Electricians in mines and chemical plants lead armoured power cables into flameproof enclosures. They need a flameproof cable gland that stops an explosion inside the enclosure from escaping along the cable. It must also hold and earth the armour, and keep out the water of fire deluge systems. They fit it with ordinary spanners, often overhead. They cannot always tell in advance which armour a cable has, so a mistake in fitting the armour should show before the gland closes. The gland must open for inspection and close again on the same cable.

It is a mid-priced product: approval and reliability come first, but buyers compare prices.

The maker is a cable-fittings firm with machining, assembly and test benches. It buys castings, forgings, pressings, mouldings in plastic and rubber, surface treatment and standard seals from regular suppliers.

| Subject | Target or limit |
|---|---|
| Volume | 50,000 a year |
| Entry | M20 x 1.5, 15 mm long; enclosure tapped 6H with at least 8 mm of full thread |
| Wall seal | 1.5 mm sealing washer, supplied separately |
| Flame path at the entry | IEC 60079-1, at least 5 full turns engaged |
| Inner sheath | 8 to 14 mm |
| Outer sheath | 12 to 20.5 mm |
| Armour | steel wire 0.9 or 1.25 mm; braid or tape 0.2 to 0.8 mm thick |
| Explosion pressure | 30 bar |
| Water | IP68, 30 m for 30 minutes |
| Armour earth fault | 3.06 kA for 1 s |
| Tightening torque | 12 Nm |
| Service temperature | -50 to +80 °C |
| Projection from wall | 70 mm at most |
| Largest diameter | 38 mm at most |
| Mass | 220 g at most |

## Design

## Loads from the spanner, the explosion and the fault

The spanner gives 12 Nm. On an M27 x 1 thread at a friction of 0.15, the axial force is 12,000 / (0.16 + 2.3 + 1.7) = 2.9 kN. The three terms are pitch, thread friction and shoulder friction, in mm.

An explosion of 30 bar acts between an 8 mm sheath and a 21.8 mm seal chamber: 3 N/mm² x 323 mm² = 970 N. That is well below the clamping force, so the metal joint stays shut.

The sheaths set the bores: 14.5 mm for the inner one, 21 mm for the housings and the ring that slide over the outer one.

## Three jobs that must not disturb each other

Flame seal, armour clamp and water seal must each adapt independently, because cables combine any sheath with any armour.

| Choice | Taken | Weighed, and why it loses |
|---|---|---|
| Flame seal | Diaphragm stretched by the cable | A ring squeezed by the clamp screw. Closing 14.5 to 8 mm over 6 mm of length takes 690 mm³, a 3.3 mm stroke in the chamber. The two wire sizes shift that screw by 2 mm, so the armour would set the seal's pressure. |
| Two screws | In line, M27 and M28 | Cap nut over the clamp skirt: shorter, but it needs about M31 and a 34 mm hexagon: more brass, a second spanner size, and 39 mm across unless its corners are turned off. |
| Armour grip | One ring with two angles | One 10° taper needs (1.25 - 0.2) / sin 10° = 6 mm of travel. A ring turned over to suit the armour can be fitted wrongly. |
| Water seal | Ring with a removable insert | One ring from 21 down to 12 mm over 6 mm of length needs 1,400 mm³, a 6.2 mm stroke. That is more than the ring's 5.9 mm rim height. |
| Metal | Brass | Stainless steel heats by about 220 K in the earth fault. Aluminium is restricted in mines. |

M28 inside a 29.8 mm skirt leads to 30 mm hexagons, with corners turned to 33 mm. Only 5.7 to 6.7 mm of each housing stays hexagonal. Full hexagons all along would add nearly 40 g and use up the margin on mass.

## One ring for braid and wire

The armour is bared for 14 to 15 mm and spread over a cone. The middle body's shoulder pushes the clamping ring down over it.

- **Wire** is wedged between two 10° tapers. With the ring on the bare cone, 0.8 mm remains between them. Lifting the ring 2.6 mm opens this to 1.26 mm, enough for 1.25 mm wire. Wire of 0.9 mm that ends above the flank lets the ring go 2 mm further down.
- **Braid and tape** are pinched between 35° flanks at the cone's foot. A thickness of 0.8 mm needs 1.4 mm of lift.
- **Grooves**, three in the taper and one in the flank, let the armour bite.

The ring's wide end is 25.7 mm across and the bore above it 24 mm. Put in backwards, it holds the middle body more than 6 mm too high, and the thread does not catch.

Armour bared too long, or braid too short to reach the flank, does not show in this way, because the middle body covers it. A groove round that body's hexagon, 14 to 15 mm from the skirt's end, therefore serves as a gauge: with the skirt's end against the cut outer sheath, the armour must end within the groove. It takes 1 mm of the hexagon's 6.7 mm.

The wedge gives about 1.4 kN of hoop force in a 9.4 mm² section, a mean of 150 MPa. I estimate a local peak of 250 to 300 MPa against a yield near 300, so 12 Nm on a dry thread is the ceiling. That leaves no margin, and grease on the thread would raise the force: the ring needs a thicker wall or a stronger alloy before release.

## Stopping the cone from turning

A plain face under the cone has a mean diameter of 23.2 mm, against 22.4 mm at the ring's shoulder. Friction alone cannot decide which one slips. The cone and entry body therefore meet in 36 pointed face teeth of 90°, which find each other within 5°. The ring slips and the armour is not wound up. The teeth carry 2.9 kN on about 100 mm², or 29 MPa, and also the fault current.

## A diaphragm that pressure tightens

The inner seal's sleeve is bored 6.6 mm, so an 8 mm sheath already stretches it. Six millimetres of straight bore lie on the sheath. Pressure from the enclosure pushes the sleeve inward and the rim outward.

The weak place is the gap between a thin sheath and the cone's 14.5 mm bore. There 3 N/mm² x 115 mm² = 345 N acts on skin 4 mm thick along the axis, a shear of 1.9 MPa. The cone's rounded spigot backs the skin, and the silicone is held to 70 ±5 Shore A. The clamp closes on the face teeth, so the seal carries none of its load.

## Closing on the outer sheath, and keeping deluge water out

The outer seal stands between two 38° cones in a plain 27 mm bore, clear of the thread. A stroke of 4.5 mm over 226 mm² displaces about 1,000 mm³. Between a 16.5 mm sheath and the 21 mm bore there is room for 133 mm³ per mm, so the rubber can fill about 7 mm. The insert covers sheaths below 16.5 mm. A nylon ferrule slips under the turning nut and spares the rubber the twist.

Water could still reach the armour along the clamp thread. A 24.5 x 1.5 O-ring on a 24.8 mm groove seals in the middle body's 27.2 mm skirt bore. The gap of 1.2 mm squeezes it by 20%, and it fills 74% of its groove.

## Making 50,000 a year

| Piece | Material | Process | What it asks of the shape |
|---|---|---|---|
| Entry body | Brass C360, nickel plated | Hexagon bar, turned from both ends, teeth milled | Entry thread runs out within the washer, without undercut |
| Middle body | Same | Hexagon bar, turned from both ends | Bores step down from each end |
| Cap nut | Same | Hexagon bar, turned from both ends | A relief at the thread's end; a waist open to a grooving tool |
| Armour cone | Same | Turned from tube, teeth milled | A spigot to hold while the taper is turned |
| Clamping ring | Same | Turned from tube | Flank and taper bored from the wide end |
| Inner seal, outer seal, insert | Silicone, 70 Shore A | Compression moulded | Parting lines at ends and rims; low ribs and beads that strip |
| Thrust ferrule | PA6 | Injection moulded | No undercut; gate on a sunk flat |
| Deluge O-ring | Silicone | Bought | Standard cord |

Silicone is chosen because it stays elastic at -50 °C.

## Order of assembly

1. Stretch the O-ring into the entry body's groove.
2. Push in the inner seal, sleeve first, then the cone's spigot until the teeth seat.
3. Lay the ring on the cone, wide end down, and screw on the middle body.
4. Press the insert into the outer seal, grease the seal's cones and rim, and stand it on its seat.
5. Add the ferrule and the cap nut, finger tight.

On site the entry body goes into the wall first and the cap nut is tightened last. The bared armour is held against the middle body's groove before that body slides over the cable.

## Check against the brief

| Target | Verdict |
|---|---|
| 50,000 a year, mid price | Processes suit the volume; not costed |
| Entry thread, 5 turns | Met: 8 / 1.5 = 5.3 turns in the thinnest wall |
| Inner sheath 8 to 14 mm | Passes 14.5 mm bores; sealing to be tested |
| Outer sheath 12 to 20.5 mm | Passes 21 mm bores; sealing to be tested |
| Armour | Travel covers every thickness; grip to be tested |
| 30 bar | To be tested; approval to IEC 60079-1 is still to be obtained |
| IP68, 30 m | To be tested, with the washer fitted; fire deluge likewise |
| 3.06 kA for 1 s | By calculation 34 A/mm² in the entry thread's 89 mm², about 24 K; contacts to be tested |
| 12 Nm | Not shown: the ring's mean is 150 MPa, but its peak may reach yield. The ring must be strengthened, then tested |
| -50 to +80 °C | To be tested |
| Projection 70 mm | Met: 59 mm plus washer, 60.5 mm |
| Diameter 38 mm | Met: 33 mm |
| Mass 220 g | Met by estimate: 184 g |
| Wrong fitting shows | Met for a clamping ring put in upside down; missed for armour bared too long, or braid too short, which stays hidden from a fitter who does not hold it against the gauge groove. Before release the ring or middle body must be changed so that a wrong length shows before the gland closes, and a fitting trial must show that it is caught |
| Opens and recloses | To be tested |
| Ordinary spanners, overhead | Size met: all hexagons are 30 mm, a standard size; overhead fitting to be tried |

Weak spots still open:

- Thin wire left long enough to reach the flank is pinched there before the tapers close. The grip test must include this case.
- The taper locks itself only if friction exceeds tan 10° = 0.18. The flank never does, so braid may need laying again after inspection; reclosing trials must show that it survives this.
- The outer seal depends on its grease. Dry, it bears on a shorter length of sheath, so the water test must cover a dry seal too.
- A thick cable with a blunt end needs an estimated 160 N to push through the diaphragm. If that proves too much overhead, the sleeve must be made thinner.
- The cap nut has only about three turns engaged when fully closed, and its wall is 0.8 mm at the thread relief. At 2.9 kN that wall carries 2,900 / 73 = 40 MPa on average; the torque test must confirm the thread.

design.py (build123d, millimetres) builds the pieces and their assembly, and ends with product, the parts list, where each made piece names the folder of its shop programs. Its other words: bodies: what moves as one, the first standing still; joints: a tree, each at 0 in the pose drawn; after: joints that move first; lifts_off: kept on by its weight, or free to be pulled out; stops: copies that meet at the end of a range; followers: pushed along until they touch; springs: their two ends; order: each copy with the way it comes from, and how far; show: about six seconds of the product at work; stands: false if it is held, hung or bolted down; mounted: what a wall, door or bench holds; comes_out: pulls right out; yearly: how many are made in a year; spec: the ratings, loads, sizes and flows of such a product; tools: tool points with their payload.

FILE: design.py
"""Flameproof double-seal gland for armoured cable, M20, upright on its entry thread.

Cable: inner sheath 7.3 to 14.2; outer sheath 11.7 to 16.5 with the seal insert, 16.5 to 20.8 without it;
wire armour 0.9 to 1.25, or braid or tape 0.2 to 0.8 thick, bared for 14 to 15.
"""
from math import radians, tan

from build123d import *


# Common to the three housings; each piece's heights count from its own lower end
FLATS, CORNERS_D = 30, 33  # ISO 272 hexagon, corners turned off
SKIRT_D, NECK_D = 29.8, 26.2
BEVEL_UNDER, BEVEL_OVER = [(CORNERS_D - SKIRT_D) / 2 * tan(radians(angle)) for angle in (30, 20)]
BLEND, EDGE = 0.8, 0.3  # radius at the foot of a neck, edge break
CLAMP_D, CAP_D, PITCH = 27, 28, 1  # ISO 261 M27 x 1 under the middle body and M28 x 1 under the cap nut
CLAMP_CORE_D, CAP_CORE_D = CLAMP_D - PITCH, CAP_D - PITCH
THREAD_CHAMFER, RELIEF = 0.7, 0.2  # at a thread's start; play of a plain bore over a thread
SLOPE = tan(radians(30))  # the cap nut's shoulder, the cone's nose and the lead-ins
LEAD_IN = 0.6  # length of the chamfers that rubber passes
INNER_BORE, OUTER_BORE = 14.5, 21  # pass the thickest inner and outer sheath
SHORE_A = 70  # +-5, of all moulded seals: an explosion drives a softer diaphragm through the cone

# Travels of the two screws, each to a stop of metal
CLAMP_TRAVEL = 2.6  # from wire of 1.25 until the ring lies on the bare cone
CAP_TRAVEL = 4.5  # closes the outer seal on the thinnest sheath

# Entry body
ENTRY_D, ENTRY_PITCH, ENTRY_L = 20, 1.5, 15  # EN 62444 entry thread M20 x 1.5
RUN_OUT = 1.5  # within the sealing washer; no undercut, as IEC 60079-1 asks of a flame path
PILOT_D, PILOT_L = 18, 0.6
SHOULDER_D = 26.8
ENTRY_HEX_Z, ENTRY_HEX_TOP, BAND_TOP = 16.5, 22.5, 26.7
MARKS, MARK_Z, MARK_W, MARK_DEPTH = 54, 24, 0.25, 0.1  # straight knurl round the band
CORD, DELUGE_RING_BORE = 1.5, 24.5  # deluge O-ring, squeezed 20 %
DELUGE_D, DELUGE_Z, DELUGE_W = 24.8, 27.6, 2  # its groove, between two plain collars
CLAMP_THREAD_Z, CLAMP_THREAD_TOP = 30.5, 37.1  # full thread; the middle body stays clear of its run-out
ENTRY_NOSE_D = CLAMP_D - 2 * THREAD_CHAMFER
CHAMBER_D = 21.8  # holds the inner seal's rim
RECESS_D, RECESS_Z = 19, 18.5  # room for the seal's sleeve, stretched over the thickest sheath

# Pointed face teeth: they seat the cone on the entry body, find each other, and keep the armour from turning
TEETH, TEETH_Z, TOOTH_STOCK = 36, 38.4, 0.6  # count, middle plane, and each turned face beyond it
TOOTH_TILT = 90 / TEETH  # of each root, so that the flanks bear over their whole width
ENTRY_H = TEETH_Z + TOOTH_STOCK

TAPER, FLANK = tan(radians(10)), tan(radians(35))
SPIGOT_D, SPIGOT_L, SPIGOT_R = 17.2, 5.5, 0.6  # its round end backs the inner seal against an explosion
FLANGE_D, FLANGE_T = 24.6, 1.5
CONE_D, TAPER_L, TIP_D = 20.5, 6, 15.8
FLANK_Z = SPIGOT_L + FLANGE_T
TAPER_Z = FLANK_Z + (FLANGE_D - CONE_D) / 2 / FLANK
TAPER_TOP_D = CONE_D - 2 * TAPER_L * TAPER
CONE_H = TAPER_Z + TAPER_L + (TAPER_TOP_D - TIP_D) / 2 / SLOPE
BITES, BITE_PITCH, BITE_W, BITE_DEPTH = 3, 1.4, 0.7, 0.2  # grooves that grip the armour
FLANK_BITE = 1  # top of the flank's groove: low, so that braid is pinched at the ring's knee and not at its mouth

# Clamping ring: it slides over the outer sheath, takes every armour, and enters the middle body one way round only
RING_D, RING_H = 23.8, 8.2
BELL_D, BELL_H, BELL_TOP = 25.7, 0.9, 2.9  # its wide mouth
KNEE_D = 22.7  # where flank and taper meet; with the flanks shut, 0.8 is left between the tapers
KNEE_Z = (FLANGE_D - KNEE_D) / 2 / FLANK
RING_TAPER_TOP = KNEE_Z + (KNEE_D - OUTER_BORE) / 2 / TAPER

# Middle body
MIDDLE_HEX_Z, MIDDLE_HEX_TOP, NECK_TOP = 10.5, 17.2, 24
GAUGE_Z, GAUGE_TOP = 14, 15  # groove round the hexagon: armour bared to the right length ends within it
SKIRT_EDGE = 0.2
COUNTERBORE_D, COUNTERBORE_L = CLAMP_D + RELIEF, 6.2  # slides on the deluge O-ring
CLAMP_NUT_TOP = 13.5  # end of the full thread
FUNNEL_Z, FUNNEL_TOP, RING_BORE = 15.6, 17.7, 24  # clear the ring's mouth and guide its tail
CAP_THREAD_TOP = 28.7
NOSE_D, MIDDLE_H = CAP_D - 2 * THREAD_CHAMFER, 33.7  # the nose lifts the outer seal clear of the cap nut's thread

# Cap nut
CAP_HEX_Z, CAP_HEX_TOP, CAP_H = 9, 15.7, 21.5
WAIST_D, RIM_T, MOUTH_R = 24.6, 1.3, 2
WAIST_Z = CAP_HEX_TOP + (CORNERS_D - WAIST_D) / 2 * SLOPE
LIP_Z = 16.9  # lower edge of the mouth's bore
LIP_SLOPE = tan(radians(20))  # of the face that drives the ferrule
RIDGES, RIDGE_PITCH, RIDGE_W = 4, 0.35, 0.24  # vee grooves in that bore
CAP_RELIEF_D, CAP_RELIEF_W = CAP_D + RELIEF, 0.9  # its far flank is the cap nut's stop

# Inner seal: a diaphragm that the cable stretches, and that carries no clamping load; heights from the spigot's end
SLEEVE_BORE, SLEEVE_D, SLEEVE_TOP, SLEEVE_END = 6.6, 9.6, -7, -10
FUNNEL_DEPTH, SKIN_D, SKIN_T = 4, 17, 2.5  # conical skin between sleeve and rim
COLLAR_BORE, COLLAR_H = SPIGOT_D - 0.2, 5.2  # stretched over the spigot
HEM_BORE, HEM_L = 19.4, 4  # stands on the ledge; an explosion presses it against the chamber
RIB_R, RIB_H, RIB_Z = 0.6, 0.3, (-3, 2.5)  # sealing ribs round hem and collar

# Outer seal, greased: two cones slide it inward, off the cap nut's plain bore, and it thickens more than it shortens
SEAT_D, SEAT_ANGLE, SEAT_R = 26, 38, 0.4  # rim, slope and rounded inner edge of both cones
SEAT = tan(radians(SEAT_ANGLE))
SEAT_H = (SEAT_D - OUTER_BORE) / 2 * SEAT
OUTER_SEAL_D, OUTER_SEAL_H, SEAL_LIP = 26.8, 5.9, 0.6  # height at the rim; flat at each end of the bore
SEAL_END = SEAT_H - SEAL_LIP * SEAT  # of those flats beyond the rim
PRELOAD = 0.2  # as delivered; the spanner gives the working squeeze
INSERT_BORE, INSERT_H = 16.2, 7  # for thin cable; it pulls out by hand
BEAD_R, BEAD_H = 0.9, 0.4  # keeps the insert in the seal
FERRULE_D = 26.6  # stays free in the cap nut when the nylon swells
GATE_FLAT = 0.5  # sinks the gate's stub below the ferrule's rim

# Places along the axis
MIDDLE_AT, CAP_AT = 27.3, 52.5
CONE_AT = TEETH_Z - TOOTH_STOCK - SPIGOT_L
RING_AT = CONE_AT + FLANK_Z
OUTER_SEAL_AT = MIDDLE_AT + MIDDLE_H
FERRULE_AT = OUTER_SEAL_AT + OUTER_SEAL_H - PRELOAD
LEDGE_Z = CONE_AT - HEM_L
RING_SHOULDER_Z = RING_AT + RING_H + CLAMP_TRAVEL - MIDDLE_AT
CAP_STOP_Z = MIDDLE_AT + CAP_THREAD_TOP + PITCH / 2 + CAP_TRAVEL - CAP_AT
CAP_RELIEF_TOP = CAP_STOP_Z - (CAP_RELIEF_D - CAP_CORE_D) / 2
CAP_THREAD_L = CAP_RELIEF_TOP - CAP_RELIEF_W


def rise(outer_d, inner_d, slope=SLOPE):
    """Height of a sloped face between two diameters."""
    return (outer_d - inner_d) / 2 * slope


def section(*points):
    """Half section through the axis, from (diameter, height) corners."""
    return Polygon(*[(d / 2, z) for d, z in points], align=None)


def corners_at(sketch, *points):
    """The corners of a half section at these (diameter, height) places."""
    return [sketch.vertices().sort_by_distance((d / 2, z, 0))[0] for d, z in points]


def tooth_gaps(from_d):
    """Radial vee grooves about the teeth's middle plane, open upward, with round inner ends."""
    depth = 3 * TOOTH_STOCK
    with BuildPart() as gap:
        with BuildSketch(Plane.YZ.offset(from_d / 2)):
            Polygon((0, 0), (depth, depth), (0, depth), align=None)
        revolve(axis=Axis((from_d / 2, 0, 0), (0, 0, 1)), revolution_arc=180)
        with BuildSketch(Plane.YZ.offset(from_d / 2)):
            Polygon((0, 0), (depth, depth), (-depth, depth), align=None)
        extrude(amount=(CLAMP_D - from_d) / 2)
    return [Rot(Z=k * 360 / TEETH) * Rot(Y=TOOTH_TILT) * gap.part for k in range(TEETH)]


def make_entry_body():
    deluge_top = DELUGE_Z + DELUGE_W
    gaps = [Pos(Z=TEETH_Z) * gap for gap in tooth_gaps(RECESS_D)]
    with BuildPart() as body:
        with BuildSketch():
            RegularPolygon(FLATS / 2, 6, major_radius=False)
        extrude(amount=ENTRY_H)
        with BuildSketch(Plane.XZ) as outside:
            section((0, 0), (PILOT_D, 0), (PILOT_D, PILOT_L), (ENTRY_D, PILOT_L + rise(ENTRY_D, PILOT_D, 1)), (ENTRY_D, ENTRY_L),
                    (SHOULDER_D, ENTRY_L), (SHOULDER_D, ENTRY_HEX_Z), (SKIRT_D, ENTRY_HEX_Z), (CORNERS_D, ENTRY_HEX_Z + BEVEL_UNDER),
                    (CORNERS_D, ENTRY_HEX_TOP - BEVEL_OVER), (SKIRT_D, ENTRY_HEX_TOP), (NECK_D, ENTRY_HEX_TOP), (NECK_D, BAND_TOP),
                    (CLAMP_D, BAND_TOP + rise(CLAMP_D, NECK_D, 1)), (CLAMP_D, DELUGE_Z), (DELUGE_D, DELUGE_Z), (DELUGE_D, deluge_top),
                    (CLAMP_D, deluge_top), (CLAMP_D, CLAMP_THREAD_TOP), (ENTRY_NOSE_D, CLAMP_THREAD_TOP + THREAD_CHAMFER),
                    (ENTRY_NOSE_D, ENTRY_H), (0, ENTRY_H))
            fillet(corners_at(outside, (NECK_D, ENTRY_HEX_TOP)), BLEND)
        revolve(axis=Axis.Z, mode=Mode.INTERSECT)
        # Cable bore, recess, ledge and seal chamber
        with BuildSketch(Plane.XZ):
            section((0, 0), (INNER_BORE + 2 * EDGE, 0), (INNER_BORE, EDGE), (INNER_BORE, RECESS_Z - rise(RECESS_D, INNER_BORE)),
                    (RECESS_D, RECESS_Z), (RECESS_D, LEDGE_Z), (CHAMBER_D, LEDGE_Z), (CHAMBER_D, ENTRY_H - LEAD_IN),
                    (CHAMBER_D + 2 * LEAD_IN * SLOPE, ENTRY_H), (0, ENTRY_H))
        revolve(axis=Axis.Z, mode=Mode.SUBTRACT)
        add(gaps, mode=Mode.SUBTRACT)
        # Axial marks round the band
        with BuildSketch(Plane.XY.offset(MARK_Z)):
            with PolarLocations(NECK_D / 2, MARKS):
                Polygon((-MARK_DEPTH, 0), (MARK_DEPTH, -MARK_W), (MARK_DEPTH, MARK_W), align=None)
        extrude(amount=BAND_TOP - MARK_Z, mode=Mode.SUBTRACT)
    return body.part


def make_middle_body():
    with BuildPart() as body:
        with BuildSketch():
            RegularPolygon(FLATS / 2, 6, major_radius=False)
        extrude(amount=MIDDLE_H)
        with BuildSketch(Plane.XZ) as outside:
            section((0, 0), (SKIRT_D - 2 * SKIRT_EDGE, 0), (SKIRT_D, SKIRT_EDGE), (SKIRT_D, MIDDLE_HEX_Z),
                    (CORNERS_D, MIDDLE_HEX_Z + BEVEL_UNDER), (CORNERS_D, GAUGE_Z), (SKIRT_D, GAUGE_Z), (SKIRT_D, GAUGE_TOP),
                    (CORNERS_D, GAUGE_TOP), (CORNERS_D, MIDDLE_HEX_TOP - BEVEL_OVER),
                    (SKIRT_D, MIDDLE_HEX_TOP), (NECK_D, MIDDLE_HEX_TOP), (NECK_D, NECK_TOP), (CAP_D, NECK_TOP + rise(CAP_D, NECK_D, 1)),
                    (CAP_D, CAP_THREAD_TOP), (NOSE_D, CAP_THREAD_TOP + THREAD_CHAMFER), (NOSE_D, MIDDLE_H), (0, MIDDLE_H))
            fillet(corners_at(outside, (NECK_D, MIDDLE_HEX_TOP)), BLEND)
        revolve(axis=Axis.Z, mode=Mode.INTERSECT)
        # Counterbore, thread, the ring's bore and shoulder, seal seat
        with BuildSketch(Plane.XZ) as inside:
            section((0, 0), (COUNTERBORE_D + 2 * LEAD_IN * SLOPE, 0), (COUNTERBORE_D, LEAD_IN), (COUNTERBORE_D, COUNTERBORE_L),
                    (CLAMP_D, COUNTERBORE_L), (CLAMP_D, CLAMP_NUT_TOP), (CLAMP_CORE_D, CLAMP_NUT_TOP), (CLAMP_CORE_D, FUNNEL_Z),
                    (RING_BORE, FUNNEL_TOP), (RING_BORE, RING_SHOULDER_Z), (OUTER_BORE, RING_SHOULDER_Z),
                    (OUTER_BORE, MIDDLE_H - SEAT_H), (SEAT_D, MIDDLE_H), (0, MIDDLE_H))
            fillet(corners_at(inside, (OUTER_BORE, MIDDLE_H - SEAT_H)), SEAT_R)
            chamfer(corners_at(inside, (OUTER_BORE, RING_SHOULDER_Z)), EDGE)
        revolve(axis=Axis.Z, mode=Mode.SUBTRACT)
    return body.part


def make_cap_nut():
    rim_z = CAP_H - RIM_T
    with BuildPart() as nut:
        with BuildSketch():
            RegularPolygon(FLATS / 2, 6, major_radius=False)
        extrude(amount=CAP_H)
        with BuildSketch(Plane.XZ) as wall:
            section((CAP_D, 0), (SKIRT_D, 0), (SKIRT_D, CAP_HEX_Z), (CORNERS_D, CAP_HEX_Z + BEVEL_UNDER), (CORNERS_D, CAP_HEX_TOP),
                    (WAIST_D, WAIST_Z), (WAIST_D, rim_z), (SKIRT_D, rim_z), (SKIRT_D, CAP_H), (OUTER_BORE, CAP_H), (OUTER_BORE, LIP_Z),
                    (CAP_CORE_D, LIP_Z - rise(CAP_CORE_D, OUTER_BORE, LIP_SLOPE)), (CAP_CORE_D, CAP_STOP_Z),
                    (CAP_RELIEF_D, CAP_RELIEF_TOP), (CAP_RELIEF_D, CAP_THREAD_L), (CAP_D, CAP_THREAD_L))
            fillet(corners_at(wall, (OUTER_BORE, CAP_H)), MOUTH_R)
            chamfer(corners_at(wall, (SKIRT_D, 0)), EDGE)
            fillet(corners_at(wall, (SKIRT_D, CAP_H)), EDGE)
            # Fine ridges in the mouth
            with Locations(*[(OUTER_BORE / 2, LIP_Z + k * RIDGE_PITCH) for k in range(1, RIDGES + 1)]):
                RegularPolygon(RIDGE_W / 2, 4, mode=Mode.SUBTRACT)
        revolve(axis=Axis.Z, mode=Mode.INTERSECT)
    return nut.part


def bites():
    """Floor diameter and lower edge of the groove on the cone's flank, and of those on its taper."""
    tops = [(FLANGE_D - 2 * FLANK_BITE * FLANK, FLANK_Z + FLANK_BITE)]
    tops += [(CONE_D - 2 * k * BITE_PITCH * TAPER, TAPER_Z + k * BITE_PITCH) for k in range(1, BITES + 1)]
    return [(d - 2 * BITE_DEPTH, z - BITE_W) for d, z in tops]


def make_armour_cone():
    gaps = [Pos(Z=SPIGOT_L + TOOTH_STOCK) * Rot(X=180) * gap for gap in tooth_gaps(CHAMBER_D)]
    with BuildPart() as cone:
        with BuildSketch(Plane.XZ) as wall:
            section((INNER_BORE, 0), (SPIGOT_D, 0), (SPIGOT_D, SPIGOT_L), (FLANGE_D, SPIGOT_L), (FLANGE_D, FLANK_Z),
                    (CONE_D, TAPER_Z), (TAPER_TOP_D, TAPER_Z + TAPER_L), (TIP_D, CONE_H), (INNER_BORE, CONE_H))
            fillet(corners_at(wall, (INNER_BORE, 0), (SPIGOT_D, 0)), SPIGOT_R)
            chamfer(corners_at(wall, (INNER_BORE, CONE_H)), EDGE)
            with Locations(*[(d / 2, z) for d, z in bites()]):
                Rectangle(2 * BITE_W, BITE_W, align=Align.MIN, mode=Mode.SUBTRACT)
        revolve(axis=Axis.Z)
        add(gaps, mode=Mode.SUBTRACT)
    return cone.part


def make_clamping_ring():
    with BuildPart() as ring:
        with BuildSketch(Plane.XZ) as wall:
            section((FLANGE_D, 0), (BELL_D, 0), (BELL_D, BELL_H), (RING_D, BELL_TOP), (RING_D, RING_H),
                    (OUTER_BORE, RING_H), (OUTER_BORE, RING_TAPER_TOP), (KNEE_D, KNEE_Z))
            chamfer(corners_at(wall, (RING_D, RING_H), (OUTER_BORE, RING_H)), EDGE)
        revolve(axis=Axis.Z)
    return ring.part


def make_inner_seal():
    with BuildPart() as seal:
        with BuildSketch(Plane.XZ):
            section((SLEEVE_BORE, SLEEVE_END), (SLEEVE_D, SLEEVE_END), (SLEEVE_D, SLEEVE_TOP), (SKIN_D, -SKIN_T), (HEM_BORE, -SKIN_T),
                    (HEM_BORE, -HEM_L), (CHAMBER_D, -HEM_L), (CHAMBER_D, COLLAR_H), (COLLAR_BORE, COLLAR_H), (COLLAR_BORE, 0),
                    (INNER_BORE, 0), (SLEEVE_BORE, -FUNNEL_DEPTH))
            with Locations(*[(CHAMBER_D / 2 + RIB_H - RIB_R, z) for z in RIB_Z]):
                Circle(RIB_R)
        revolve(axis=Axis.Z)
    return seal.part


def make_outer_seal():
    lip_d, top = OUTER_BORE + 2 * SEAL_LIP, OUTER_SEAL_H
    with BuildPart() as seal:
        with BuildSketch(Plane.XZ):
            section((OUTER_BORE, -SEAL_END), (lip_d, -SEAL_END), (SEAT_D, 0), (OUTER_SEAL_D, 0),
                    (OUTER_SEAL_D, top), (SEAT_D, top), (lip_d, top + SEAL_END), (OUTER_BORE, top + SEAL_END))
            with Locations((OUTER_BORE / 2 + BEAD_H - BEAD_R, OUTER_SEAL_H / 2)):
                Circle(BEAD_R, mode=Mode.SUBTRACT)
        revolve(axis=Axis.Z)
    return seal.part


def make_seal_insert():
    with BuildPart() as insert:
        with BuildSketch(Plane.XZ) as wall:
            section((INSERT_BORE, -INSERT_H / 2), (OUTER_BORE, -INSERT_H / 2), (OUTER_BORE, INSERT_H / 2), (INSERT_BORE, INSERT_H / 2))
            chamfer(corners_at(wall, (INSERT_BORE, -INSERT_H / 2), (INSERT_BORE, INSERT_H / 2)), EDGE)
            with Locations((OUTER_BORE / 2 + BEAD_H - BEAD_R, 0)):
                Circle(BEAD_R)
        revolve(axis=Axis.Z)
    return insert.part


def make_thrust_ferrule():
    top = CAP_AT + LIP_Z - FERRULE_AT
    with BuildPart() as ferrule:
        with BuildSketch(Plane.XZ) as wall:
            section((SEAT_D, 0), (FERRULE_D, 0), (FERRULE_D, top - rise(FERRULE_D, OUTER_BORE, LIP_SLOPE)), (OUTER_BORE, top), (OUTER_BORE, SEAT_H))
            fillet(corners_at(wall, (OUTER_BORE, SEAT_H)), SEAT_R)
        revolve(axis=Axis.Z)
        split(bisect_by=Plane.YZ.offset(FERRULE_D / 2 - GATE_FLAT), keep=Keep.BOTTOM)
    return ferrule.part


def make_deluge_o_ring():
    with BuildPart() as ring:
        Torus((DELUGE_RING_BORE + CORD) / 2, CORD / 2)
    return ring.part


if __name__ == "__main__":
    assembly = Compound(children=[
        make_entry_body(),  # Entry body-1
        Pos(Z=DELUGE_Z + DELUGE_W / 2) * make_deluge_o_ring(),  # Deluge O-ring-1
        Pos(Z=CONE_AT) * make_inner_seal(),  # Inner seal-1
        Pos(Z=CONE_AT) * Rot(Z=180 / TEETH) * make_armour_cone(),  # Armour cone-1
        Pos(Z=RING_AT) * make_clamping_ring(),  # Clamping ring-1
        Pos(Z=MIDDLE_AT) * make_middle_body(),  # Middle body-1
        Pos(Z=OUTER_SEAL_AT) * make_outer_seal(),  # Outer seal-1
        Pos(Z=OUTER_SEAL_AT + OUTER_SEAL_H / 2) * make_seal_insert(),  # Seal insert-1
        Pos(Z=FERRULE_AT) * make_thrust_ferrule(),  # Thrust ferrule-1
        Pos(Z=CAP_AT) * make_cap_nut(),  # Cap nut-1
    ])


def brass(folder, *threads):
    """A plated brass piece; each thread is (male, diameter, pitch, from height, to height)."""
    return {"folder": folder, "finish": "nickel", "material": "brass C360",
            "threads": [{"male": male, "d": d, "pitch": pitch, "from": [0, 0, a], "to": [0, 0, b]} for male, d, pitch, a, b in threads]}


UP, ORIGIN = [0, 0, 1], [0, 0, 0]
SILICONE = {"material": "silicone", "finish": "black rubber"}
CLAMP_TURN, CAP_TURN = -CLAMP_TRAVEL / PITCH * 360, -CAP_TRAVEL / PITCH * 360
CAP_OFF = 9 * 360  # off its thread and over the nose
CLAMP_OFF = 27 * 360  # off its thread after about four turns; the rest is a straight lift over the cone
LIFT = 12  # draws the ring off the cone, or the cone out of the entry body

product = {
    "name": "Flameproof double-seal gland for armoured cable, M20",
    "yearly": 50000,
    "pieces": {
        "Entry body": brass("entry_body", (True, ENTRY_D, ENTRY_PITCH, PILOT_L, ENTRY_L - RUN_OUT),
                            (True, CLAMP_D, PITCH, CLAMP_THREAD_Z, CLAMP_THREAD_TOP)),
        "Middle body": brass("middle_body", (False, CLAMP_D, PITCH, COUNTERBORE_L, CLAMP_NUT_TOP), (True, CAP_D, PITCH, NECK_TOP, CAP_THREAD_TOP)),
        "Cap nut": brass("cap_nut", (False, CAP_D, PITCH, 0, CAP_THREAD_L)),
        "Armour cone": brass("armour_cone"),
        "Clamping ring": brass("clamping_ring"),
        "Inner seal": {"folder": "inner_seal", **SILICONE},
        "Outer seal": {"folder": "outer_seal", **SILICONE},
        "Seal insert": {"folder": "seal_insert", **SILICONE},
        "Thrust ferrule": {"folder": "thrust_ferrule", "material": "PA6", "finish": "black plastic"},
        "Deluge O-ring": {"bought": f"ORING {DELUGE_RING_BORE}x{CORD}", **SILICONE},
    },
    "bodies": {
        "entry": ["Entry body-1", "Deluge O-ring-1", "Inner seal-1"],
        "cone": ["Armour cone-1"],
        "ring": ["Clamping ring-1"],
        "middle": ["Middle body-1"],
        "ferrule": ["Thrust ferrule-1", "Outer seal-1", "Seal insert-1"],
        "cap": ["Cap nut-1"],
    },
    "joints": [
        {"name": "clamp", "type": "screw", "on": "entry", "moves": "middle", "at": ORIGIN, "axis": UP, "pitch": PITCH,
         "range": [CLAMP_TURN, CLAMP_OFF], "comes_out": True},
        {"name": "cone", "type": "slide", "on": "entry", "moves": "cone", "at": ORIGIN, "axis": UP,
         "range": [0, LIFT], "after": {"clamp": CLAMP_OFF}, "comes_out": True, "lifts_off": True},
        # Without armour the ring lies on the cone's flank; the armour lifts it toward the middle body's shoulder
        {"name": "ring", "type": "slide", "on": "cone", "moves": "ring", "at": ORIGIN, "axis": UP,
         "range": [0, LIFT], "after": {"clamp": CLAMP_OFF}, "comes_out": True, "lifts_off": True},
        {"name": "cap", "type": "screw", "on": "middle", "moves": "cap", "at": ORIGIN, "axis": UP, "pitch": PITCH,
         "range": [CAP_TURN, CAP_OFF], "comes_out": True},
        {"name": "ferrule", "type": "slide", "on": "middle", "moves": "ferrule", "at": ORIGIN, "axis": UP, "range": [-CAP_TRAVEL, 0]},
    ],
    "followers": [{"joint": "ferrule", "between": ["Thrust ferrule-1", "Cap nut-1"], "toward": 1}],
    "springs": [{"copy": "Outer seal-1", "from": ["middle", [0, 0, OUTER_SEAL_AT]], "to": ["ferrule", [0, 0, FERRULE_AT]]}],
    "stops": [{"joint": "cone", "at": 0, "between": ["Armour cone-1", "Entry body-1"]},
              {"joint": "ring", "at": 0, "between": ["Clamping ring-1", "Armour cone-1"]},
              {"joint": "clamp", "at": CLAMP_TURN, "between": ["Middle body-1", "Clamping ring-1"]},
              {"joint": "cap", "at": CAP_TURN, "between": ["Cap nut-1", "Middle body-1"]}],
    "order": [
        {"put": ["Entry body-1"]},
        {"put": ["Deluge O-ring-1"], "from": UP, "travel": 15},
        {"put": ["Inner seal-1"], "from": UP, "travel": 20},
        {"put": ["Armour cone-1"], "from": UP, "travel": 10},
        {"put": ["Clamping ring-1"], "from": UP, "travel": 15},
        {"put": ["Middle body-1"], "from": UP, "travel": 28},
        {"group": "seal", "steps": [{"put": ["Outer seal-1"]}, {"put": ["Seal insert-1"], "from": UP, "travel": 10}]},
        {"put": ["@seal"], "from": UP, "travel": 10},
        {"put": ["Thrust ferrule-1"], "from": UP, "travel": 10},
        {"put": ["Cap nut-1"], "from": UP, "travel": 20},
    ],
    "show": [
        {"move": {"clamp": CLAMP_OFF}, "seconds": 1.3},
        {"move": {"ring": LIFT}, "seconds": 0.5},
        {"move": {"ring": 0}, "seconds": 0.5},
        {"move": {"clamp": CLAMP_TURN}, "seconds": 1.8},
        {"move": {"cap": CAP_TURN}, "seconds": 1.3},
        {"move": {"clamp": 0, "cap": 0}, "seconds": 1},
    ],
    "stands": False,
    "mounted": ["Entry body-1"],
    "spec": {
        "size": [CORNERS_D, FLATS, CAP_AT + CAP_H], "grams": 184,
        "mates": [["Entry body-1", "gland M20"]],
        "swap": {"pull": UP, "grip": "Middle body-1", "release": "clamp", "live": False, "tools": True},
        "work": [{"drive": "cap", "by": "arm", "out": "ferrule", "travel": CAP_TRAVEL}],
        "volts": 1000, "ka": 3.06, "watts_lost": 0,  # the cable's voltage; the armour's earth fault for one second
        "ip": 68,
        "loads": [{"joint": "clamp", "newton_metres": 12}, {"joint": "cap", "newton_metres": 12}, {"in": "Entry body-1", "bar": 30}],
    },
}
